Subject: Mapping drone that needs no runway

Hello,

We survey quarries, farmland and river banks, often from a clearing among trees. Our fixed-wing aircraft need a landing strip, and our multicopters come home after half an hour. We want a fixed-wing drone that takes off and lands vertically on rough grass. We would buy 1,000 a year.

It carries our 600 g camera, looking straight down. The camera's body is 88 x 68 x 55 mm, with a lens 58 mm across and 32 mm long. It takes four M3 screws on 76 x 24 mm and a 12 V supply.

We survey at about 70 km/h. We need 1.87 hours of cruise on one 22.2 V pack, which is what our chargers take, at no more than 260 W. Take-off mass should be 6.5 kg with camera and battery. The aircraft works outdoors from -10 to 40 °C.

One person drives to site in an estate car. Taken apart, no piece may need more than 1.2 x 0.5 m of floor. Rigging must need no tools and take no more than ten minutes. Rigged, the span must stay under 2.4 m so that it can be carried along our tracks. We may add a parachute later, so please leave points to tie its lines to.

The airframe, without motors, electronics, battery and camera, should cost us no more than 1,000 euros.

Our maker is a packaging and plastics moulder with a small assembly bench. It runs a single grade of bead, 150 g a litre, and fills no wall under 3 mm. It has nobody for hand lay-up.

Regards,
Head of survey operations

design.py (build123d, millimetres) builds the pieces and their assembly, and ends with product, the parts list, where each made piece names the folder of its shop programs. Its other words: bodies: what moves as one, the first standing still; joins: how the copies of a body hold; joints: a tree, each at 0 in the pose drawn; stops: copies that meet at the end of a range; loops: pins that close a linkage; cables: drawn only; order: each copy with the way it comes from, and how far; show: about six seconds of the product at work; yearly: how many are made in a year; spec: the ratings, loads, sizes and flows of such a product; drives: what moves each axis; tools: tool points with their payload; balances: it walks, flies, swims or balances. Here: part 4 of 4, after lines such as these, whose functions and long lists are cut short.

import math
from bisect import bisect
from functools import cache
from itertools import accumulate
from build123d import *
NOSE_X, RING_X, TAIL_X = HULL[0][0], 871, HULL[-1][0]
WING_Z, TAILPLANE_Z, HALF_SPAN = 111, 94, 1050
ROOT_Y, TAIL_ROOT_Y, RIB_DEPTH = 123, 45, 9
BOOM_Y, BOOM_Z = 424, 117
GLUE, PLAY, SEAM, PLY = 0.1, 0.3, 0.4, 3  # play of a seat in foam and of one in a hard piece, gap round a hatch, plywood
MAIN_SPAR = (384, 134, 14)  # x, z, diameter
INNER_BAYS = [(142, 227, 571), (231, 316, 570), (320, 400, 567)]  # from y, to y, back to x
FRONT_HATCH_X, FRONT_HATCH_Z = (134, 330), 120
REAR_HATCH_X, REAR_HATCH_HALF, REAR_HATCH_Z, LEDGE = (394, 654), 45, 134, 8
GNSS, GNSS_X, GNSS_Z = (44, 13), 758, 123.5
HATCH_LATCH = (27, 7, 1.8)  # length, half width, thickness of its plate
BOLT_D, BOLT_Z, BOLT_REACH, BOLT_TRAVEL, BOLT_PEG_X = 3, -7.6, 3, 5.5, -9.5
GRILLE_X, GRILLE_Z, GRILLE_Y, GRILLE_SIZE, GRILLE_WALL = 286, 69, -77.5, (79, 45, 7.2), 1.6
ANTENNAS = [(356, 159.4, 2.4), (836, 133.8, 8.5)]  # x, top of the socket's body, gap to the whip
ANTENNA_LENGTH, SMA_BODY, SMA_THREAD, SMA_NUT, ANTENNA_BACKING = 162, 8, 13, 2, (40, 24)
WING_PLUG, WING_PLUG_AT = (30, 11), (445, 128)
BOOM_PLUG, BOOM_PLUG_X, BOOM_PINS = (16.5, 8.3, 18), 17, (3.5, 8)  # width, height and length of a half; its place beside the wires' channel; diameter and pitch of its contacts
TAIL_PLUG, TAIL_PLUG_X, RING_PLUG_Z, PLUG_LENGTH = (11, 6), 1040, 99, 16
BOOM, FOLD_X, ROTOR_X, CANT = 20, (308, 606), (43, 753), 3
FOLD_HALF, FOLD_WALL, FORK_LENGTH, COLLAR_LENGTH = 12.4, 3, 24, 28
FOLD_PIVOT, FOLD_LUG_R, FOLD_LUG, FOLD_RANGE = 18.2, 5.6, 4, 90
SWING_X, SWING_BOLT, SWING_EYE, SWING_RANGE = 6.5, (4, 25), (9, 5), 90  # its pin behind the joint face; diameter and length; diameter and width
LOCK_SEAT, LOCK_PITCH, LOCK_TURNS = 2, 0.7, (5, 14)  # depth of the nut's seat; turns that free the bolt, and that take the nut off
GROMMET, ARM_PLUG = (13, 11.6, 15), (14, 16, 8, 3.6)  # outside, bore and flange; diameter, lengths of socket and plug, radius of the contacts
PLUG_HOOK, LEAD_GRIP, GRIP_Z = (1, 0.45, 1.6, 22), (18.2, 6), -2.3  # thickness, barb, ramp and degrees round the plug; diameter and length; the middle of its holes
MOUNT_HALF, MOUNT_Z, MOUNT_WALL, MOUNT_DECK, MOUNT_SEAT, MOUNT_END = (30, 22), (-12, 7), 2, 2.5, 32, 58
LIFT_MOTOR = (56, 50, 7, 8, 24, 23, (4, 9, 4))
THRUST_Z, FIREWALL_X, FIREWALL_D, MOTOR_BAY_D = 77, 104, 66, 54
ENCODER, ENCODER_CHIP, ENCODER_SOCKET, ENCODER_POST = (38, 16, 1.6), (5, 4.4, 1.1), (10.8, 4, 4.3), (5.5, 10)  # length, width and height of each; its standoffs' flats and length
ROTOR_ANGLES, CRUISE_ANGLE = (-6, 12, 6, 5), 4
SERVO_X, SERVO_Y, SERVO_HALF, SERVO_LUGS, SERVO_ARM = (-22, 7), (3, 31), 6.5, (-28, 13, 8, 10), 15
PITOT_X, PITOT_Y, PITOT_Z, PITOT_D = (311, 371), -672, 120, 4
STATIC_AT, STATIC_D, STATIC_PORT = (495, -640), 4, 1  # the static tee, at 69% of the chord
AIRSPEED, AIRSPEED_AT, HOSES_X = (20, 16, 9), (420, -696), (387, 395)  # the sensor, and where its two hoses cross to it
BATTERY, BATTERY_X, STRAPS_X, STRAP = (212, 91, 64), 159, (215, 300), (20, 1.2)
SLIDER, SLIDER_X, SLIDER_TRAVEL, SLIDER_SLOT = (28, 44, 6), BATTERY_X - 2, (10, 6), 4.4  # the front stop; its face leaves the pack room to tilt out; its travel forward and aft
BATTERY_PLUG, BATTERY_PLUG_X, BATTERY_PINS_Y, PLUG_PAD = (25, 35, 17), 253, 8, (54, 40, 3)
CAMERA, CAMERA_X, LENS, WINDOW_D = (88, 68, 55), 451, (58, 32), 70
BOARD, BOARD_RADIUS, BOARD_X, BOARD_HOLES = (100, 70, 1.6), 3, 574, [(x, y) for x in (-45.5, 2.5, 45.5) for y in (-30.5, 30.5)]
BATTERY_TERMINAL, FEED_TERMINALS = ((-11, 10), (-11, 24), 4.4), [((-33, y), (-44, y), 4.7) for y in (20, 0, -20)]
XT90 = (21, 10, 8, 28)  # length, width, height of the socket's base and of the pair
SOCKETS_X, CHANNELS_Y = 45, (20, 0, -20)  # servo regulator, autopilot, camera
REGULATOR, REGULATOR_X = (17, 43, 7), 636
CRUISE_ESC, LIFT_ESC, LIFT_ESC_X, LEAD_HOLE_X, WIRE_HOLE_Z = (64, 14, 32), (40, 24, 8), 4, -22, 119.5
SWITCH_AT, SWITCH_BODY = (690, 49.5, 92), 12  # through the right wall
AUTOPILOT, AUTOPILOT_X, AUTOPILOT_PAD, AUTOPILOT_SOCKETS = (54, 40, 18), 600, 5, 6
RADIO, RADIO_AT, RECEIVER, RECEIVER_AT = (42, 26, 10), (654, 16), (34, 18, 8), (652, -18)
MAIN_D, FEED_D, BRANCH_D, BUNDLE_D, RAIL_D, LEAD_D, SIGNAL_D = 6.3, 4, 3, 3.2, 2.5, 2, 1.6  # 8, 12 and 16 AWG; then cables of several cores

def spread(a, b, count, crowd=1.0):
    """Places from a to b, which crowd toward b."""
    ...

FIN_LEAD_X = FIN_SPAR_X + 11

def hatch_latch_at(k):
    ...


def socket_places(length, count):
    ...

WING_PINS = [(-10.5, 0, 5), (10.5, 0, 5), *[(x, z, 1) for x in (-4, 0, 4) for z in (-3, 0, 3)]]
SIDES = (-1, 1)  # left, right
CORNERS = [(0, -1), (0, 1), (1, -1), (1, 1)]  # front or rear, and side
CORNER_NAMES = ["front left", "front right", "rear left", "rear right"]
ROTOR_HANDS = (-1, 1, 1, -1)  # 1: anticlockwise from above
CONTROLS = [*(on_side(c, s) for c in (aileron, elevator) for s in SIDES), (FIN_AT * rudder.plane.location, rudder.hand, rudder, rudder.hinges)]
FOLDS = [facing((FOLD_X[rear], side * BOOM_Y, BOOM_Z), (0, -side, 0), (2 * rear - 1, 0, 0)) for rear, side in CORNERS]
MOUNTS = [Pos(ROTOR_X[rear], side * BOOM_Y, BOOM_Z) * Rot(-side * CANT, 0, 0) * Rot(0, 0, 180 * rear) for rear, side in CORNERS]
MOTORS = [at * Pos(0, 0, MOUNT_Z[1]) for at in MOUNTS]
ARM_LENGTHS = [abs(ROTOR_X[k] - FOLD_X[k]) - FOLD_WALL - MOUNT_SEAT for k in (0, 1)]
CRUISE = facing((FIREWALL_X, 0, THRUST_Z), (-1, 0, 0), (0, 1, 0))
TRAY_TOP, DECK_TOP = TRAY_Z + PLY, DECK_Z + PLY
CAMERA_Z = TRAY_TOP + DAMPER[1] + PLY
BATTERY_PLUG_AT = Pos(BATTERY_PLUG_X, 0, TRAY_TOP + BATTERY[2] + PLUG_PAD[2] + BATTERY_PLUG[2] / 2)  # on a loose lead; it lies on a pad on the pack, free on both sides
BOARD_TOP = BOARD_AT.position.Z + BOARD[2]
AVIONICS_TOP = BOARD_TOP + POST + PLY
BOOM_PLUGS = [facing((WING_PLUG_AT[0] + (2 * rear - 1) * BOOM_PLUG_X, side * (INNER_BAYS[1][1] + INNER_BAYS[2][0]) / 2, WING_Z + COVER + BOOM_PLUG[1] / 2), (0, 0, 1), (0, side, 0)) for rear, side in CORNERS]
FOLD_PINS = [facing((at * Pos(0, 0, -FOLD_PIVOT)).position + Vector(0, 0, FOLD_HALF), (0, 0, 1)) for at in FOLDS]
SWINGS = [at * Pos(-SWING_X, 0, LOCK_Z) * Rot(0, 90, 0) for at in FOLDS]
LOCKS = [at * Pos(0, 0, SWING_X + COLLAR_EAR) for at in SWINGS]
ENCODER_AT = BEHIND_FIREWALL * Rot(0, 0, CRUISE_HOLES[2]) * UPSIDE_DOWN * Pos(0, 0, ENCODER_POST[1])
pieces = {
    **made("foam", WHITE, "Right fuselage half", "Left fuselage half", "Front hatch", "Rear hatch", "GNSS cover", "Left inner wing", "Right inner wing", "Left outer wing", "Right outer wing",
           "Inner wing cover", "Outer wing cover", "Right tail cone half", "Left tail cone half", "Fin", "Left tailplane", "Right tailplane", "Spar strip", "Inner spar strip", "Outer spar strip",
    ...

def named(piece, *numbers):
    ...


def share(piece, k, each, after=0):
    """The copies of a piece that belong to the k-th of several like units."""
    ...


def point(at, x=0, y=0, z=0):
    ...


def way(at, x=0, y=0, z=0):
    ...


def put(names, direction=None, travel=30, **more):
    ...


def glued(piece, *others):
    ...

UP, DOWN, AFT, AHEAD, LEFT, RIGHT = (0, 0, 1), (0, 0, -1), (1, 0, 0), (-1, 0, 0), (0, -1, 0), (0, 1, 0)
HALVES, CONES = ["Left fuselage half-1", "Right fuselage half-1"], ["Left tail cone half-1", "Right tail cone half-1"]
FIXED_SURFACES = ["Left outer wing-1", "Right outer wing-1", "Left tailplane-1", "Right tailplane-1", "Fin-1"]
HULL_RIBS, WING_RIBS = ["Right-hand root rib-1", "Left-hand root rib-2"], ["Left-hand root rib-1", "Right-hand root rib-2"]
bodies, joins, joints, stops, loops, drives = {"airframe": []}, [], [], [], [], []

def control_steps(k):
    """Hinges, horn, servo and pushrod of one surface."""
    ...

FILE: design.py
def arm_steps(k):
    """One arm with its motor, built aside and pinned to its fork."""
    (rear, side), name, n, fold, mount = CORNERS[k], CORNER_NAMES[k], k + 1, FOLDS[k], MOUNTS[k]
    tube, up, down = f"{'Rear' if rear else 'Front'} arm-{k % 2 + 1}", way(mount, z=1), way(mount, z=-1)
    collar, bolt, lock, fork, box, lid, esc, grip = (f"{p}-{n}" for p in ("Fold collar", "Swing bolt", "Thumb nut", "Fold fork", "Motor mount", "Mount lid", "Lift speed controller", "Lead grip"))
    stator = [f"Lift motor base-{n}", f"Lift motor stator-{n}", *share("Lift bearing outer ring", k, 2)]
    rotor = [f"Lift motor rotor-{n}", *share("Lift bearing inner ring", k, 2)]
    springs, motor_screws, lid_screws = share("Disc spring", k, 2), share("Motor screw with thread lock", k, 4), share("Lid screw", k, 4)
    clamp_bolts, clamp_nuts, undone = share("Clamp bolt", k, 2), share("Lock nut", k, 2, 8), {f"{name} lock": 360 * LOCK_TURNS[0]}
    bodies[f"{name} arm"] = [collar, tube, grip, box, lid, esc, *stator, *motor_screws, *lid_screws, *clamp_bolts, *clamp_nuts]
    bodies[f"{name} swing bolt"], bodies[f"{name} lock"] = [bolt], [lock]
    bodies[f"{name} rotor"] = [*rotor, LIFT_PROPELLERS[k], *share("Propeller screw with thread lock", k, 2)]
    joins.extend([*glued(tube, collar), *glued(lid, esc), [box, tube, "clamp"], *glued(fork, f"Boom-{k % 2 + 1}", f"Arm socket-{n}"), [f"Spring pin-{n}", fork, "press"],
                  [f"Arm plug-{n}", f"Arm socket-{n}", "press"], [f"Arm plug-{n}", fork, "snap"], [grip, tube, "press"]])
    # Thrust, torque and cant put 290 N on the swing bolt and 330 N on the lower lug at most. 0.6 N m on the nut's wings, less 0.2 for its insert, draws 500 N, so the joint stays shut;
    # the nut leaves its seat after three turns, and the bolt swings out after four and a half. The disc springs hold a folded arm with 0.4 N m
    # Before an arm is folded its blades are turned along it by hand, since across it they would touch the wing
    joints.extend([{"name": f"{name} fold", "type": "hinge", "on": "airframe", "moves": f"{name} arm", "at": point(fold, z=-FOLD_PIVOT), "axis": way(fold, y=1), "range": [0, FOLD_RANGE],
                    "after": {**undone, f"{name} swing bolt": SWING_RANGE, f"{name} rotor": 90 - ROTOR_ANGLES[k]}, "holds_by": [lock, collar]},
                   {"name": f"{name} swing bolt", "type": "hinge", "on": "airframe", "moves": f"{name} swing bolt", "at": point(SWINGS[k]), "axis": way(fold, y=-1), "range": [0, SWING_RANGE],
                    "after": undone, "holds_by": [lock, collar]},
                   {"name": f"{name} lock", "type": "screw", "on": f"{name} swing bolt", "moves": f"{name} lock", "at": point(LOCKS[k]), "axis": way(LOCKS[k], z=1), "pitch": LOCK_PITCH, "range": [0, 360 * LOCK_TURNS[1]], "comes_out": True},
                   {"name": f"{name} rotor", "type": "hinge", "on": f"{name} arm", "moves": f"{name} rotor", "at": point(MOTORS[k]), "axis": up}])
    stops.extend({"joint": f"{name} fold", "at": angle, "between": [collar, fork]} for angle in (0, FOLD_RANGE))
    stops.extend({"joint": f"{name} swing bolt", "at": angle, "between": [bolt, other]} for angle, other in ((0, collar), (SWING_RANGE, fork)))
    # 0.024 N m an ampere: 20 A lasting, 31 A and 34 N of thrust at the peak
    drives.append({"joint": f"{name} rotor", "by": [stator[1], rotor[0]], "rated": 0.45, "peak": 0.7, "speed": 7000 * 6, "brake": False})
    return [{"group": f"{name} lid", "steps": [put(lid), put(esc, up)]}, {"group": f"{name} tube", "steps": [put(tube), put(grip, way(mount, x=-1), 10)]},
            {"group": f"{name} arm", "steps": [put(box), put(stator + rotor, up), put(motor_screws, down), put(f"@{name} lid", down), put(lid_screws, down, 15), put(f"@{name} tube", way(mount, x=1)),
                                               put(clamp_bolts, way(mount, y=-1), 20), put(clamp_nuts, way(mount, y=1), 10), put(collar, way(mount, x=1))]},
            put(f"Arm plug-{n}", way(fold, x=1), 12), put(f"@{name} arm", way(fold, x=1)), put(springs, way(fold, z=-1), 15), put(f"Fold pin-{n}", UP, 35), put(f"Pin clip-{n}", way(FOLD_PINS[k], x=-1), 10),
            put(lock, way(fold, x=1), 12)]


def fork_steps(k):
    """The socket comes with its leads soldered on. As the fork goes on, their bare contacts are drawn through the boom and its grommet, and then take their EC3 housing."""
    n, out = k + 1, way(FOLDS[k], x=1)
    return [{"group": f"{CORNER_NAMES[k]} fork", "steps": [put(f"Fold fork-{n}"), put(f"Arm socket-{n}", way(FOLDS[k], x=-1)), put(f"Swing bolt-{n}", out, 15), put(f"Spring pin-{n}", UP, 15)]},
            put(f"@{CORNER_NAMES[k]} fork", out)]


LIFT_PROPELLERS = ["Clockwise lift propeller-1", "Anticlockwise lift propeller-1", "Anticlockwise lift propeller-2", "Clockwise lift propeller-2"]


def wing_steps(k):
    """Boom, hangers and spars are the wing's frame; the panels are laid over it and closed from below."""
    side, word, n = SIDES[k], ("left", "right")[k], k + 1
    out, inward = (0, side, 0), (0, -side, 0)
    inner, outer, boom, main, rear, rib_copy = f"{word.capitalize()} inner wing-1", FIXED_SURFACES[k], f"Boom-{n}", f"Main spar-{n}", f"Rear spar-{n}", WING_RIBS[k]
    mains, rears, latches = share("Main boom hanger", k, 2), share("Rear boom hanger", k, 2), share("Latch", k, 2)
    grommets, strips = share("Grommet", k, 2), [f"Inner spar strip-{n}", f"Outer spar strip-{n}"]
    sockets, plugs = named("Boom lead socket", n, n + 2), named("Boom lead plug", n, n + 2)
    # Sleeves, spars, joiners and ribs are bonded on master jigs, so that any wing or tail fits any fuselage
    # The wing's two latches and those of the tail are snaps that a button frees; glue only takes up the play of their feet. The joiners slide in their sleeves
    # The wing's loom is made on the bench, and its two EC3 sockets go in through the root rib's window
    joins.extend([*glued(main, inner, outer, f"Main joiner-{n}", rib_copy, *mains, *strips), *glued(rear, inner, outer, f"Rear joiner-{n}", rib_copy, boom), *glued(boom, inner, outer, *rears, *grommets),
                  *glued(inner, outer, rib_copy, f"Inner wing cover-{n}", strips[0]), *glued(outer, f"Outer wing cover-{n}", strips[1]), *glued(rib_copy, f"Wing plug-{n}", *latches),
                  *[[latch, either, "snap"] for latch in latches for either in (rib_copy, HULL_RIBS[k])], *glued(inner, *sockets), *[[a, b, "press"] for a, b in zip(plugs, sockets)]])
    panel = control_steps(k)
    cover = [put(f"Outer wing cover-{n}", DOWN)]
    if word == "left":
        joins.extend([*glued(outer, "Pitot tube-1", "Static tee-1"), *glued("Outer wing cover-1", "Airspeed sensor-1", "Static tee-1")])
        cover = [put("Pitot tube-1", path=[[50, 0, 0], [0, 0, -30]]), put("Static tee-1", DOWN),
                 {"group": "sensor cover", "steps": [put("Outer wing cover-1"), put("Airspeed sensor-1", UP)]}, put("@sensor cover", DOWN)]
    return [{"group": f"{word} wing", "steps": [
        put(boom), put(share("Crush sleeve", k, 2), out), put([mains[0], rears[0], grommets[0]], LEFT), put([mains[1], rears[1], grommets[1]], RIGHT),
        put(share("Long bolt", k, 2), out, 35), put(share("Lock nut", k, 2), inward, 10),
        put([main, rear], inward, 400), put([f"Main joiner-{n}", f"Rear joiner-{n}"], inward, 130), put(inner, UP, 50), put(outer, UP, 50), put(strips, DOWN), put(rib_copy, inward, 140),
        *fork_steps(k), *fork_steps(k + 2), put([*latches, f"Wing plug-{n}"], inward), put(sockets, DOWN), put(plugs, path=[[0, side * 10, 0], [0, 0, -30]]),
        put(f"Inner wing cover-{n}", DOWN), panel[0], *cover, *panel[1:], *arm_steps(k), *arm_steps(k + 2)]},
        put(f"@{word} wing", out, 130)]


def tailplane_steps(k):
    side, word, n = SIDES[k], ("left", "right")[k], k + 1
    panel, spar, (cone_rib, rib_copy), inward = FIXED_SURFACES[k + 2], f"Tailplane spar-{n}", share("Tailplane rib", k, 2), (0, -side, 0)
    fittings = [f"Latch-{n + 4}", f"Tail plug-{n}", f"Tailplane pin-{n}"]
    joins.extend([*glued(panel, spar, rib_copy, f"Spar strip-{n}"), *glued(spar, f"Tailplane joiner-{n}", rib_copy), *glued(rib_copy, *fittings),
                  *glued(cone_rib, CONES[k], "Tail sleeve-5", f"Tailplane pin-{n + 2}"), [f"Tail socket-{n}", cone_rib, "snap"], *[[fittings[0], either, "snap"] for either in (rib_copy, cone_rib)]])
    return [put(cone_rib, (0, side, 0)), put([f"Tail socket-{n}", f"Tailplane pin-{n + 2}"], (0, side, 0)),
            {"group": f"{word} tailplane", "steps": [put(panel), put(spar, DOWN), put(f"Spar strip-{n}", DOWN), put(rib_copy, inward), put([f"Tailplane joiner-{n}", *fittings], inward, 60), *control_steps(k + 2)]},
            put(f"@{word} tailplane", (0, side, 0), 50)]


CRUISE_STATOR = ["Cruise motor base-1", "Cruise motor stator-1", *named("Cruise bearing outer ring", 1, 2)]
CRUISE_BELL = ["Cruise motor rotor-1", "Cruise motor cap-1", *named("Cruise bearing inner ring", 1, 2)]
ON_TRAY, FEEDS = ["Damping pad-1", "Telemetry radio-1", "Control receiver-1"], (1, 2, 3)
BOARD_SCREW = "Board screw with thread lock"
CRUISE_MAGNET = ["Magnet hub-1", "Encoder magnet-1"]
bodies["cruise propeller"] = [*CRUISE_BELL, *CRUISE_MAGNET, "Propeller adapter-1", "Drive pin-1", "Cruise propeller-1", "Propeller washer-1", "Spinner nut-1", *share("Cap screw with thread lock", 0, 4)]
joins += [["Drive pin-1", "Propeller adapter-1", "press"], *glued("Magnet hub-1", "Cruise motor cap-1")]  # the hub is bonded with two-part epoxy
joints.append({"name": "cruise propeller", "type": "hinge", "on": "airframe", "moves": "cruise propeller", "at": point(CRUISE), "axis": list(AHEAD)})
# 0.022 N m an ampere: 37 A lasting, 56 A at the peak. The propeller reaches below the pad, so it turns only in the air
# At zero throttle its controller brakes it, turns it the short way until the encoder reads level within 2 degrees, and holds it there through landing and take-off; the autopilot descends only once it reports "parked"
# The level angle is stored at the works, and the drive pin keeps it true for every propeller that is fitted
drives.append({"joint": "cruise propeller", "by": [CRUISE_STATOR[1], CRUISE_BELL[0]], "rated": 0.8, "peak": 1.2, "speed": 8000 * 6, "brake": False})
for half, rib_copy, k in zip(HALVES, HULL_RIBS, (1, 2)):
    joins += [*glued(half, "Firewall-1", "Battery tray-1", "Avionics deck-1", "Main sleeve-1", "Rear sleeve-1", "Tail ring-1", "Belly pad-1", "Antenna plate-1", rib_copy, f"Stiffener-{k}",
                     *named("Latch strike", 1, 2), *named("Tail sleeve", 1, 2), "Antenna socket-1", "Antenna backing-1", "GNSS receiver-1"), *glued(rib_copy, "Main sleeve-1", "Rear sleeve-1"),
              [f"Wing socket-{k}", rib_copy, "snap"], ["GNSS cover-1", half, "snap"]]
for half in CONES:
    joins += glued(half, "Fin-1", "Fin spar-1", "Tail ring-2", *named("Tail sleeve", 3, 4, 5))
# The units on deck and tray, the GNSS receiver, the autopilot and the controllers are stuck on with foam or heat-conducting tape, and peel off
joins += [*glued(*HALVES), *glued(*CONES), *glued("Grille frame-1", HALVES[0], "Cruise speed controller-1"), *glued(HALVES[1], "Safety switch-1"), *glued("Avionics tray-1", *ON_TRAY),
          *glued("Avionics deck-1", "Servo regulator-1"), *glued("Battery tray-1", "Battery stop-1"), *[[nut, "Battery tray-1", "press"] for nut in named("Tee nut", 1, 2)], *glued("Antenna backing-1", "Antenna socket-2"),
          *glued("Damping pad-1", "Autopilot-1"), *glued("Fin-1", "Fin spar-1", "Spar strip-3"), ["Tail socket-3", "Tail ring-1", "snap"], *glued("Tail ring-2", "Tail plug-3", *named("Latch", 7, 8)),
          *glued("Tail rod-1", "Tail sleeve-3"), *glued("Tail rod-2", "Tail sleeve-4"), *glued("Front hatch-1", "Hatch latch-1"), *glued("Rear hatch-1", "Hatch latch-2"),
          *[[latch, ring, "snap"] for latch in named("Latch", 7, 8) for ring in named("Tail ring", 1, 2)],
          *[[f"{part}-{n}", "Power board-1", "solder"] for part in ("Feed socket", "Feed fuse") for n in FEEDS],
          *[[strap, "Battery-1", "tie"] for strap in named("Battery strap", 1, 2)],  # pulled tight through the tray and closed by hook and loop
          *glued("Battery-1", "Plug pad-1"), ["Battery socket-1", "Plug pad-1", "rests"],
          ["Battery plug-1", "Battery socket-1", "press"], *[[f"Feed plug-{n}", f"Feed socket-{n}", "press"] for n in FEEDS]]  # plugs are held by their sprung contacts and pulled by hand
for k, word in enumerate(("front", "rear")):  # each bolt's own spring pushes it under its strike
    bodies[f"{word} hatch bolt"] = [f"Hatch latch bolt-{k + 1}"]
    joints.append({"name": f"{word} hatch bolt", "type": "slide", "on": "airframe", "moves": f"{word} hatch bolt", "at": point(hatch_latch_at(k), z=BOLT_Z), "axis": way(hatch_latch_at(k), x=-1), "range": [0, BOLT_TRAVEL]})

BATTERY_TILT = 25  # it goes in tail first through the front hatch
order = [
    put(HALVES[1]), put("Stiffener-2", LEFT, 70), put("Safety switch-1", RIGHT, 20),
    {"group": "cruise drive", "steps": [put("Firewall-1"), put(CRUISE_STATOR + CRUISE_BELL, AHEAD), put("Firewall plate-1", AFT), put(share("Firewall screw with thread lock", 0, 2), AFT),
                                        put(share("Encoder standoff with thread lock", 0, 2), AFT), put(CRUISE_MAGNET, AFT), put("Cruise encoder-1", AFT), put(share("Lock nut", 0, 2, 22), AFT)]},
    {"group": "tray", "steps": [put("Battery tray-1"), put([*named("Camera damper", 1, 2, 3, 4), "Battery stop-1"], UP), put([*share("Lock nut", 1, 4), *named("Tee nut", 1, 2)], DOWN),
                                put("Sliding battery stop-1", UP), put(named("Stop washer", 1, 2), UP), put(named("Stop screw", 1, 2), UP)]},
    {"group": "deck", "steps": [put("Avionics deck-1"), put(share("Board standoff", 0, 6), UP), put(share("Lock nut", 0, 6, 16), DOWN)]},
    {"group": "whip socket", "steps": [put("Antenna backing-1"), put("Antenna socket-2", DOWN), put("Antenna nut-1", UP)]},
    put("@cruise drive", LEFT, 50), put("@tray", LEFT, 80), put("@deck", LEFT, 80), put("@whip socket", LEFT), put([*named("Latch strike", 1, 2), *named("Tail sleeve", 1, 2), "Antenna socket-1"], LEFT),
    {"group": "left half", "steps": [put(HALVES[0]), put("Stiffener-1", RIGHT, 70), put("Grille frame-1", LEFT), put("Cruise speed controller-1", LEFT), put("Grille-1", LEFT),
                                     put(share("Grille screw", 0, 4), LEFT, 10)]},
    put("@left half", LEFT, 80), put(["Main sleeve-1", "Rear sleeve-1"], LEFT, 250),
    put(HULL_RIBS[0], LEFT), put("Wing socket-1", LEFT), put(HULL_RIBS[1], RIGHT), put("Wing socket-2", RIGHT), put("Tail ring-1", AFT), put("Tail socket-3", AFT),
    put("Belly pad-1", DOWN), put("Antenna plate-1", UP), put(named("Antenna", 1, 2), UP, 15), put("GNSS receiver-1", UP), put("GNSS cover-1", UP),
    {"group": "tail", "steps": [
        put(CONES[1]), put(named("Tail sleeve", 3, 4, 5), LEFT, 50),
        {"group": "fin", "steps": [put("Fin-1"), put("Fin spar-1", RIGHT), put("Spar strip-3", RIGHT), *control_steps(4)]},
        put("@fin", LEFT), put(CONES[0], LEFT, 50), put("Tail ring-2", AHEAD), put([*named("Tail rod", 1, 2), *named("Latch", 7, 8), "Tail plug-3"], AHEAD, 90), *tailplane_steps(0), *tailplane_steps(1)]},
    put("@tail", AFT, 90), *wing_steps(0), *wing_steps(1),
    # The board's sockets, its fuses and its battery lead are soldered on the bench; all else plugs in through the rear hatch
    {"group": "board", "steps": [put("Power board-1"), put([*named("Feed socket", *FEEDS), *named("Feed fuse", *FEEDS)], UP)]},
    put("@board", UP, 100), put("Servo regulator-1", UP, 100), put([*named(BOARD_SCREW, 1, 2), *share("Tray standoff", 0, 4)], UP, 100),

    {"group": "avionics", "steps": [put("Avionics tray-1"), put(ON_TRAY, UP), put("Autopilot-1", UP)]},
    put("@avionics", path=[[0, 0, 2], [-35, 0, 0], [0, 0, 70]]), put(share(BOARD_SCREW, 0, 4, 2), UP, 70), put(named("Feed plug", *FEEDS), UP, 90),
    {"group": "camera", "steps": [put("Camera plate-1"), put("Camera-1", UP, 40), put(share("Cap screw with thread lock", 1, 4), DOWN)]},
    put("@camera", UP, 150), put(share(BOARD_SCREW, 0, 4, 6), UP, 110),
    put("Battery-1", turn={"at": [BATTERY_X + BATTERY[0], 0, 97], "axis": [0, 1, 0], "angle": BATTERY_TILT}, path=[way(Rot(0, BATTERY_TILT, 0), x=-250)]),
    put(named("Battery strap", 1, 2), in_place="tied"), put("Plug pad-1", UP, 60), put("Battery socket-1", UP, 60), put("Battery plug-1", path=[[11, 0, 0], [0, 0, 60]]),
    put("Front hatch-1", turn={"at": [FRONT_HATCH_X[0], 0, 138], "axis": [0, -1, 0], "angle": 15}, path=[[10, 0, 3], [0, 0, 50]]),
    put("Rear hatch-1", turn={"at": [REAR_HATCH_X[1], 0, 150], "axis": [0, 1, 0], "angle": 12}, path=[[-10, 0, 2], [0, 0, 50]]),
    # The latches are swung in and glued with the hatches shut, which sets their bolts to the strikes
    *[put([f"Hatch latch-{k + 1}", f"Hatch latch bolt-{k + 1}"], turn={"at": point(at, -SEAM, 0, HATCH_LATCH[2]), "axis": way(at, y=1), "angle": 50}, path=[[0, 0, 30]])
      for k, at in enumerate(map(hatch_latch_at, (0, 1)))],
    {"group": "adapter", "steps": [put("Propeller adapter-1"), put("Drive pin-1", AFT)]},
    put("@adapter", AHEAD), put(share("Cap screw with thread lock", 0, 4), AHEAD, 15), put("Cruise propeller-1", AHEAD), put("Propeller washer-1", AHEAD), put("Spinner nut-1", AHEAD),
    *[step for k in range(4) for step in (put(LIFT_PROPELLERS[k], way(MOUNTS[k], z=1)), put(share("Propeller screw with thread lock", k, 2), way(MOUNTS[k], z=1), 15))],
]

# ---------------------------------------------------------------- wiring
BEND = 3.1  # radius, in diameters
RED, DARK, GREY = "red rubber", "black rubber", "grey rubber"
COIL_R, COIL_RAMP, COILS = 7.2, 22, ((130, 3.5), (ARM_LENGTHS[1] + FOLD_WALL - LEAD_GRIP[1] - ARM_PLUG[2], 3))  # the slack in an arm: radius, run-in, and length and turns in front and rear
BOOM_LANE = (5.5, 38)  # where the wires pass the bolts and the spar in a boom: radius, and degrees between them
AUTOPILOT_PINS_Z, OVER_Z, UNDER_Z = AVIONICS_TOP + AUTOPILOT_PAD + AUTOPILOT[2] - 4, 129, 86  # and the heights of leads over the autopilot and under its tray


def station(body, at, heading):
    return [body, [round(v, 2) for v in at], [round(v, 3) for v in heading.normalized()]]


def laid(corners, d, body="airframe"):
    """Straight runs from corner to corner, with a round bend at each."""
    points = [Vector(p) for p in corners]
    runs = [(b - a).normalized() for a, b in zip(points, points[1:])]
    stations = [station(body, points[0], runs[0])]
    for corner, before, after in zip(points[1:], runs, runs[1:]):
        reach = max(BEND * d * math.tan(math.radians(before.get_angle(after)) / 2), d / 2)
        stations += [station(body, corner - before * reach, before), station(body, corner + after * reach, after)]
    return stations + [station(body, points[-1], runs[-1])]


def cable(d, finish, *corners, body="airframe", then=()):
    return {"d": d, "finish": finish, "through": [*laid(corners, d, body), *then]}


def above(p, z):
    x, y, _ = p
    return (x, y, z)


def terminal(holes, plus):
    x, y = holes[0 if plus else 1]
    return (BOARD_X + x, y, BOARD_TOP - BOARD[2] if holes is BATTERY_TERMINAL else BOARD_TOP + XT90[3])


def board_socket(k):
    return (BOARD_X + SOCKETS_X, CHANNELS_Y[k] + (0, 0, 1.45)[k], BOARD_TOP + 2)


def port(n, side):
    """One of the autopilot's sockets, counted from the front."""
    return (AUTOPILOT_X + socket_places(AUTOPILOT[0], AUTOPILOT_SOCKETS)[n], side * (AUTOPILOT[1] / 2 - 5), AUTOPILOT_PINS_Z)


def bridge(d, a, b, z):
    return cable(d, GREY, a, above(a, z), above(b, z), b)


def round_tray(start, x, end):
    """From under the avionics tray, round its left edge, to one of the autopilot's sockets."""
    return cable(RAIL_D, GREY, start, above(start, UNDER_Z), (x, -44, UNDER_Z), (end[0], -33, OVER_Z), above(end, OVER_Z), end)


def battery_cables(plus):
    """The pack's lead turns back over it; the board's lead lies loose along the right wall, so that the pair lifts out of the hatch."""
    (x, _, z), length, end = BATTERY_PLUG_AT.position, BATTERY_PLUG[0], terminal(BATTERY_TERMINAL, plus)
    finish, y, turn, run, aside = (RED, -BATTERY_PINS_Y, 308, 99, 556) if plus else (DARK, BATTERY_PINS_Y, 294, 90, 520)
    return [cable(MAIN_D, finish, (BATTERY_X, y, z - 42), (BATTERY_X - 22, y, z - 42), (BATTERY_X - 22, y, z), (x - length, y, z)),
            cable(MAIN_D, finish, (x + length, y, z), (turn, y, z), (turn + 30, 52, z), (turn + 72, 52, run), (aside, 52, run), above(end, run), end)]


def cruise_cables():
    face, half = GRILLE_Y + 5 + CRUISE_ESC[1], CRUISE_ESC[0] / 2 - 8
    feeds = [cable(FEED_D, finish, end, above(end, 118), (end[0], -54, 118), (end[0] - 40, -53, low), (GRILLE_X + half + 24, -52, low), (GRILLE_X + half, face + 1.6, low))
             for finish, end, low in ((RED, terminal(FEED_TERMINALS[1], True), 73), (DARK, terminal(FEED_TERMINALS[1], False), 80))]
    phases = [cable(FEED_D, DARK, (GRILLE_X - half, face + 1.6, z), (235, -50, z), (BATTERY_X - 5, -50, z), (122, -21, z), (FIREWALL_X - 3, -21, z), (FIREWALL_X - 9, -20, z))
              for z in spread(THRUST_Z - FEED_D, THRUST_Z + FEED_D, 3)]
    start, mouth = port(2, -1), ENCODER_AT * Pos(0, -ENCODER[1] / 2, ENCODER[2] + ENCODER_SOCKET[2] / 2)
    out = point(mouth, y=-9)
    sensor = cable(LEAD_D, GREY, point(mouth, y=ENCODER_SOCKET[1] - 1), out, (SLIDER_X - SLIDER_TRAVEL[0], -50, out[2]), (235, -50, out[2]), (GRILLE_X - half, face + 0.8, out[2]))
    return [*feeds, *phases, sensor, cable(SIGNAL_D, GREY, start, above(start, OVER_Z), (start[0], -31, OVER_Z), (575, -52, 90), (550, -52, 65), (GRILLE_X + half + 24, -52, 65), (GRILLE_X + half, face + 0.6, 65))]


def root_cables(side):
    """From the board and the autopilot, under the rear sleeve and through the wall to a wing's socket."""
    (x, z), holes, start = WING_PLUG_AT, FEED_TERMINALS[1 - side], port(0, side)

    def to_socket(pin, lane):
        return [(495, side * lane, 106), (478, side * lane, 118), (x + pin, side * lane, 118), (x + pin, side * 76, 118), (x + pin, side * 100, z), (x + pin, side * (ROOT_Y - PLUG_LENGTH), z)]

    plus, minus = terminal(holes, True), terminal(holes, False)
    return [cable(FEED_D, RED, plus, above(plus, 111.5), (plus[0] - 8, side * 49.5, 107), *to_socket(WING_PINS[1][0], 49.5)),
            cable(FEED_D, DARK, minus, above(minus, 111.5), (minus[0] - 14, side * 40.5, 107), *to_socket(WING_PINS[0][0], 40.5)),
            cable(BUNDLE_D, GREY, start, above(start, OVER_Z), (562, side * 30, OVER_Z), (548, side * 45, 112), (500, side * 45, 111.5), *to_socket(0, 45)[1:])]


def wing_channel(side, pin, u, v):
    """From the wing's plug along the channel, at (u, v) in the boom's hole."""
    x, z = WING_PLUG_AT
    return [(x + pin, side * (ROOT_Y + PLUG_LENGTH), z + v), (x + pin, side * 152, z + v), (x + u, side * 205, WIRE_HOLE_Z + v)]


def eased(along, length):
    """For a coil that runs in and out over COIL_RAMP: the share of its radius that is reached, and the share of its turns that is done."""
    t = min(along, length - along, COIL_RAMP) / COIL_RAMP
    done = (COIL_RAMP * t ** 2 / 2 + min(along, length - along) - t * COIL_RAMP) / (length - COIL_RAMP)
    return t * t * (3 - 2 * t), done if along < length / 2 else 1 - done


def lift_cables(k):
    """Plus, signal and minus run through the boom to the fork's socket. From its plug to the grip at the arm's far end they lie in a coil with 65 or more to spare, of which the fold takes 39 at most.
    They are soldered to the controller on the bench, through the mount's hole, before the lid and the arm go on."""
    (rear, side), body, mount = CORNERS[k], f"{CORNER_NAMES[k]} arm", MOUNTS[k]
    out, level, x, (_, socket, plug, radius) = 2 * rear - 1, 1 - 2 * rear, WING_PLUG_AT[0], ARM_PLUG
    (length, turns), pair = COILS[rear], BOOM_PLUGS[k].position
    pads, result = MOUNT_Z[0] + LIFT_ESC[2] + 1.3, []

    def in_tube(along, r, degrees):
        angle = math.radians(180 * rear + degrees)
        return Vector(FOLD_X[rear] + out * along, side * (BOOM_Y - r * math.sin(angle)), BOOM_Z + r * math.cos(angle))

    def at_pair(pole, half, more=0):
        return pair + Vector(-pole * BOOM_PINS[1] / 2, side * half * (BOOM_PLUG[2] + more), 0)

    for d, finish, pin, u, v, place in ((BRANCH_D, RED, WING_PINS[1][0], 2, 1.7, -1), (SIGNAL_D, GREY, out * 1.1, out * 1.1, 4.4, 0), (BRANCH_D, DARK, WING_PINS[0][0], -2, 1.7, 1)):
        def on_coil(along):
            wide, done = eased(along, length)
            return in_tube(plug + along, radius + (COIL_R - radius) * wide, place * 120 + 360 * turns * done) + Vector(0, 0, GRIP_Z * (1 - wide) * (along > length / 2))

        clear, lane, z = in_tube(0, BOOM_LANE[0], place * BOOM_LANE[1]), side * (BOOM_Y + 2 * place * out), WIRE_HOLE_Z + level * v
        channel = wing_channel(side, pin, u, level * v)
        if place:
            result.append(cable(d, finish, *channel, (x + u, side * (INNER_BAYS[1][0] + 10), z), at_pair(place, -1, 10), at_pair(place, -1)))
            channel = [at_pair(place, 1), at_pair(place, 1, 10), (x + u, side * (INNER_BAYS[2][1] - 8), z)]
        result.append(cable(d, finish, *channel, (x + u, lane, z), (x + out * 20, lane, z), (x + out * 52, clear.Y, clear.Z - 0.3 * rear), (FOLD_X[rear] - out * 55, clear.Y, clear.Z),
                            in_tube(-socket - 10, radius, place * 120), in_tube(-socket, radius, place * 120)))
        coil = [station(body, on_coil(a), on_coil(a + 0.01) - on_coil(a - 0.01)) for a in spread(0, length, round(10 * turns))[1:-1]]
        y = math.copysign(radius * math.sqrt(0.75), (mount.inverse() * Pos(on_coil(length))).position.Y) * abs(place)
        z = GRIP_Z + (radius / 2 if place else -radius)
        ends = [(MOUNT_SEAT + LEAD_GRIP[1], y, z), (MOUNT_SEAT - 1, y, z), (LIFT_ESC_X + 12, y, pads) if place else (LIFT_ESC_X + LIFT_ESC[0] / 2, y, z)]
        straight = [] if rear else [station(body, on_coil(length), Vector(out, 0, 0))]
        result.append({"d": d, "finish": finish, "through": [station("airframe", on_coil(0), Vector(out, 0, 0)), *coil, *straight, *(station(body, point(mount, *p), Vector(way(mount, x=-1))) for p in ends)]})
    coils = MOUNT_Z[1] + LIFT_MOTOR[2] - 1
    return result + [cable(BRANCH_D, DARK, *(point(mount, *p) for p in ((LIFT_ESC_X - 12, y, pads), (LEAD_HOLE_X, y, pads), (LEAD_HOLE_X, y, coils))), body=body) for y in (-BRANCH_D, 0, BRANCH_D)]


def servo_lead(k, z=0):
    at, hand, control, _ = CONTROLS[k]
    return point(at * Pos(control.servo), SERVO_X[0], hand * (SERVO_Y[1] - 2.5), z)


def to_outer_wing(side, u, v, lane):
    """Across the boom, and on through the ribs beneath the main spar."""
    x, z = WING_PLUG_AT[0] + u, WIRE_HOLE_Z + v
    return [*wing_channel(side, u, u, v), (x, side * (BOOM_Y + 36), z), (lane, side * (BOOM_Y + 96), WING_Z + 6)]


def aileron_cable(k):
    end = servo_lead(k)
    return cable(LEAD_D, GREY, *to_outer_wing(SIDES[k], 1.1, 4.4, MAIN_SPAR[0] + 3), (MAIN_SPAR[0] + 3, end[1], WING_Z + 6), end)


def tail_cables():
    plug, start = RING_X + PLUG_LENGTH, port(3, 1)
    elevators = [cable(LEAD_D, GREY, (plug, s * 3, RING_PLUG_Z), (plug + 10, s * 3, RING_PLUG_Z), (950, s * 8, 101.5), (TAIL_PLUG_X, s * 8, 101.5),
                       (TAIL_PLUG_X, s * 19, TAILPLANE_Z), (TAIL_PLUG_X, s * (TAIL_ROOT_Y - PLUG_LENGTH), TAILPLANE_Z)) for s in SIDES]
    outside = [cable(LEAD_D, GREY, (TAIL_PLUG_X, s * (TAIL_ROOT_Y + PLUG_LENGTH), TAILPLANE_Z), (TAIL_PLUG_X, end[1], end[2]), end) for s, end in zip(SIDES, (servo_lead(2, 2), servo_lead(3, 2)))]
    end, riser = servo_lead(4), FIN_LEAD_X - 1.9
    return [cable(BUNDLE_D, GREY, start, above(start, OVER_Z), (628, -3, 126), (648, -3, 115), (760, 0, RING_PLUG_Z), (RING_X - PLUG_LENGTH, 0, RING_PLUG_Z)), *elevators, *outside,
            cable(LEAD_D, GREY, (plug, 0, RING_PLUG_Z), (plug + 10, 0, RING_PLUG_Z), (950, 6, 92), (riser, 6, 92), (riser, end[1], 112), (riser, end[1], end[2]), (end[0] + 1, end[1], end[2]))]


def avionics_cables():
    rail, trigger, gnss, switch = board_socket(2), port(1, -1), port(4, 1), port(2, 1)
    camera_x, camera_top, regulator_top = CAMERA_X + CAMERA[0] / 2 - 10, CAMERA_Z + CAMERA[2], DECK_TOP + REGULATOR[2]
    radio, receiver = (Vector(*at, AVIONICS_TOP + size[2]) for at, size in ((RADIO_AT, RADIO), (RECEIVER_AT, RECEIVER)))
    radio_coax, receiver_coax = radio + (15, 7, 0), receiver + (12, 0, 0)
    (front_x, front_z, _), (rear_x, rear_z, _) = ANTENNAS
    return [round_tray(board_socket(1), 612, port(3, -1)), bridge(RAIL_D, board_socket(0), (REGULATOR_X, 16, regulator_top), UNDER_Z + 4), round_tray((REGULATOR_X, -16, regulator_top), 626, port(4, -1)),
            cable(RAIL_D, GREY, rail, above(rail, UNDER_Z - 4), (596, -41, UNDER_Z - 4), (565, -41, UNDER_Z - 4), (552, -22, OVER_Z + 4), (camera_x, -22, OVER_Z + 4), (camera_x, -22, camera_top)),
            cable(LEAD_D, GREY, trigger, above(trigger, OVER_Z + 4), (570, -8, OVER_Z + 4), (camera_x, -8, OVER_Z + 4), (camera_x, -8, camera_top)),
            bridge(LEAD_D, port(5, -1), receiver - (12, 0, 0), OVER_Z - 3), bridge(LEAD_D, port(5, 1), radio - (15, 0, 0), OVER_Z - 3),
            cable(LEAD_D, GREY, gnss, above(gnss, OVER_Z), (630, 3, 126), (650, 3, 115), (695, 3, 115), (715, 3, GNSS_Z + 5), (GNSS_X - GNSS[0] / 2 + 0.5, 3, GNSS_Z + 5)),
            cable(SIGNAL_D, GREY, switch, above(switch, OVER_Z), (switch[0], 31, OVER_Z), (612, 46, 100), (SWITCH_AT[0] - 20, 38, SWITCH_AT[2]), (SWITCH_AT[0], 38, SWITCH_AT[2]), SWITCH_AT),
            cable(SIGNAL_D, DARK, radio_coax, radio_coax + (0, 0, 8), (radio_coax.X, 42, radio_coax.Z + 8), (640, 42, 81), (392, 40, 78), (392, 40, 116), (front_x, 0, 116), (front_x, 0, front_z - SMA_BODY)),
            cable(SIGNAL_D, DARK, receiver_coax, receiver_coax + (0, 0, 8), (780, -14, 100), (rear_x, -14, 100), (rear_x, -14, rear_z - 6), (rear_x, -4, rear_z - 6))]


def airspeed_cables():
    """The sensor's lead, and the hoses for total and static pressure."""
    (x, y), (total, static) = AIRSPEED_AT, HOSES_X
    front = x - AIRSPEED[0] / 2
    return [cable(LEAD_D, GREY, *to_outer_wing(-1, -1.1, -4.4, MAIN_SPAR[0] - 3), (MAIN_SPAR[0] - 3, y, WING_Z + 5.5), (front, y, WING_Z + 5.5)),
            cable(BRANCH_D, "clear", (PITOT_X[1] + 0.5, PITOT_Y, PITOT_Z), (total, PITOT_Y, PITOT_Z), (total, y - 3, PITOT_Z), (front - 0.5, y - 3, PITOT_Z)),
            cable(BRANCH_D, "clear", (STATIC_AT[0] - STATIC_D / 2 - 0.5, STATIC_AT[1], PITOT_Z), (static, STATIC_AT[1], PITOT_Z), (static, y + 3, PITOT_Z), (front - 0.5, y + 3, PITOT_Z))]


# Rails
#   22.2 V; 50 A in hover, 117 A with all five motors at their lasting ratings, 180 A at their peaks: battery, QS8-S, 8 AWG, the board's J1 and eight shunts, read by a zero-drift amplifier at 12.5 mV an ampere, to 0.2 A;
#     XT90 feeds: J2 right wing and J4 left wing, 40 A lasting and 62 A peak each; J3 cruise, 37 A and 56 A
#   5 V 8 A for five servos of 1 A peak: fuse F1, J5 (JST VH), the servo regulator, to the autopilot's servo bus
#   5 V 3 A: fuse F2, converter U2, J6 (JST GH), to the autopilot, with the readings of current and voltage; from there to radios, GNSS, switch and airspeed sensor
#   12 V 2 A: fuse F3, converter U3, J7 (JST XH), to the camera
# Loads and inputs
#   Lift motors, 31 A peak: a 40 A controller in each mount; outputs 1 to 4; root_cables, wing plug, lift_cables with the boom's and the arm's plug
#   Cruise motor, 56 A peak: the 80 A controller behind the grille; output 5, with a telemetry core back that reports "parked"; cruise_cables
#   Cruise encoder, 5 V 15 mA and SPI: that controller's sensor port; a shielded lead of six cores in cruise_cables
#   Aileron servos, 1 A peak: outputs 6 and 7; the bundle of root_cables, wing plug, aileron_cable
#   Elevator and rudder servos, 1 A peak: outputs 8 to 10; tail_cables and the three tail plugs
#   Camera: trigger on output 11; GNSS, radio and receiver on serial ports; two coaxial cables to the whips; avionics_cables
#   Airspeed sensor: I2C; the left bundle, wing plug, airspeed_cables
#   Safety switch: its own input, which blocks every motor output; avionics_cables. Pulling the battery plug cuts all rails
#   Each motor feed has a fuse of 100 A on the board, F4 to F6: above the 80 A for which its controllers are rated, so that only a short opens it
#   The motors have no brakes, and the lift motors no encoders; each servo reads its own potentiometer
cables = [*battery_cables(True), *battery_cables(False), *cruise_cables(), *root_cables(-1), *root_cables(1), *[c for k in range(4) for c in lift_cables(k)],
          aileron_cable(0), aileron_cable(1), *tail_cables(), *avionics_cables(), *airspeed_cables()]


def lift(turns):
    return {f"{name} rotor": hand * 360 * turns for name, hand in zip(CORNER_NAMES, ROTOR_HANDS)}


def steer(roll, pitch, yaw):
    return {"left aileron": roll, "right aileron": -roll, "left elevator": pitch, "right elevator": pitch, "rudder": yaw}


product = {
    "name": "Fixed-wing VTOL mapping drone",
    "yearly": 1000,
    "pieces": pieces, "bodies": bodies, "joins": joins, "joints": joints, "stops": stops, "loops": loops, "drives": drives, "cables": cables, "order": order,
    "balances": True,
    "tools": [{"on": "Camera-1", "at": [CAMERA_X, 0, CAMERA_Z], "payload_kg": 0.6}],
    "show": [{"move": lift(4), "seconds": 1.6, "steady": True},
             {"move": {**lift(7), "cruise propeller": 1080, **steer(0, -12, 0)}, "seconds": 1.2, "steady": True},
             {"move": {"cruise propeller": 2160, **steer(20, -20, 25)}, "seconds": 1, "steady": True},
             {"move": {"cruise propeller": 3600, **steer(-20, 20, -25)}, "seconds": 1.3, "steady": True},
             {"move": {**lift(9), "cruise propeller": 4320, **steer(0, 0, 0)}, "seconds": 1, "steady": True},
             {"move": lift(11), "seconds": 0.8, "steady": True}],
    "spec": {"grams": 6500, "size": [None, 2 * HALF_SPAN, None], "volts": 22.2, "watts": 260, "run_hours": 1.87, "use": "outdoor", "celsius": [-10, 40]},
}
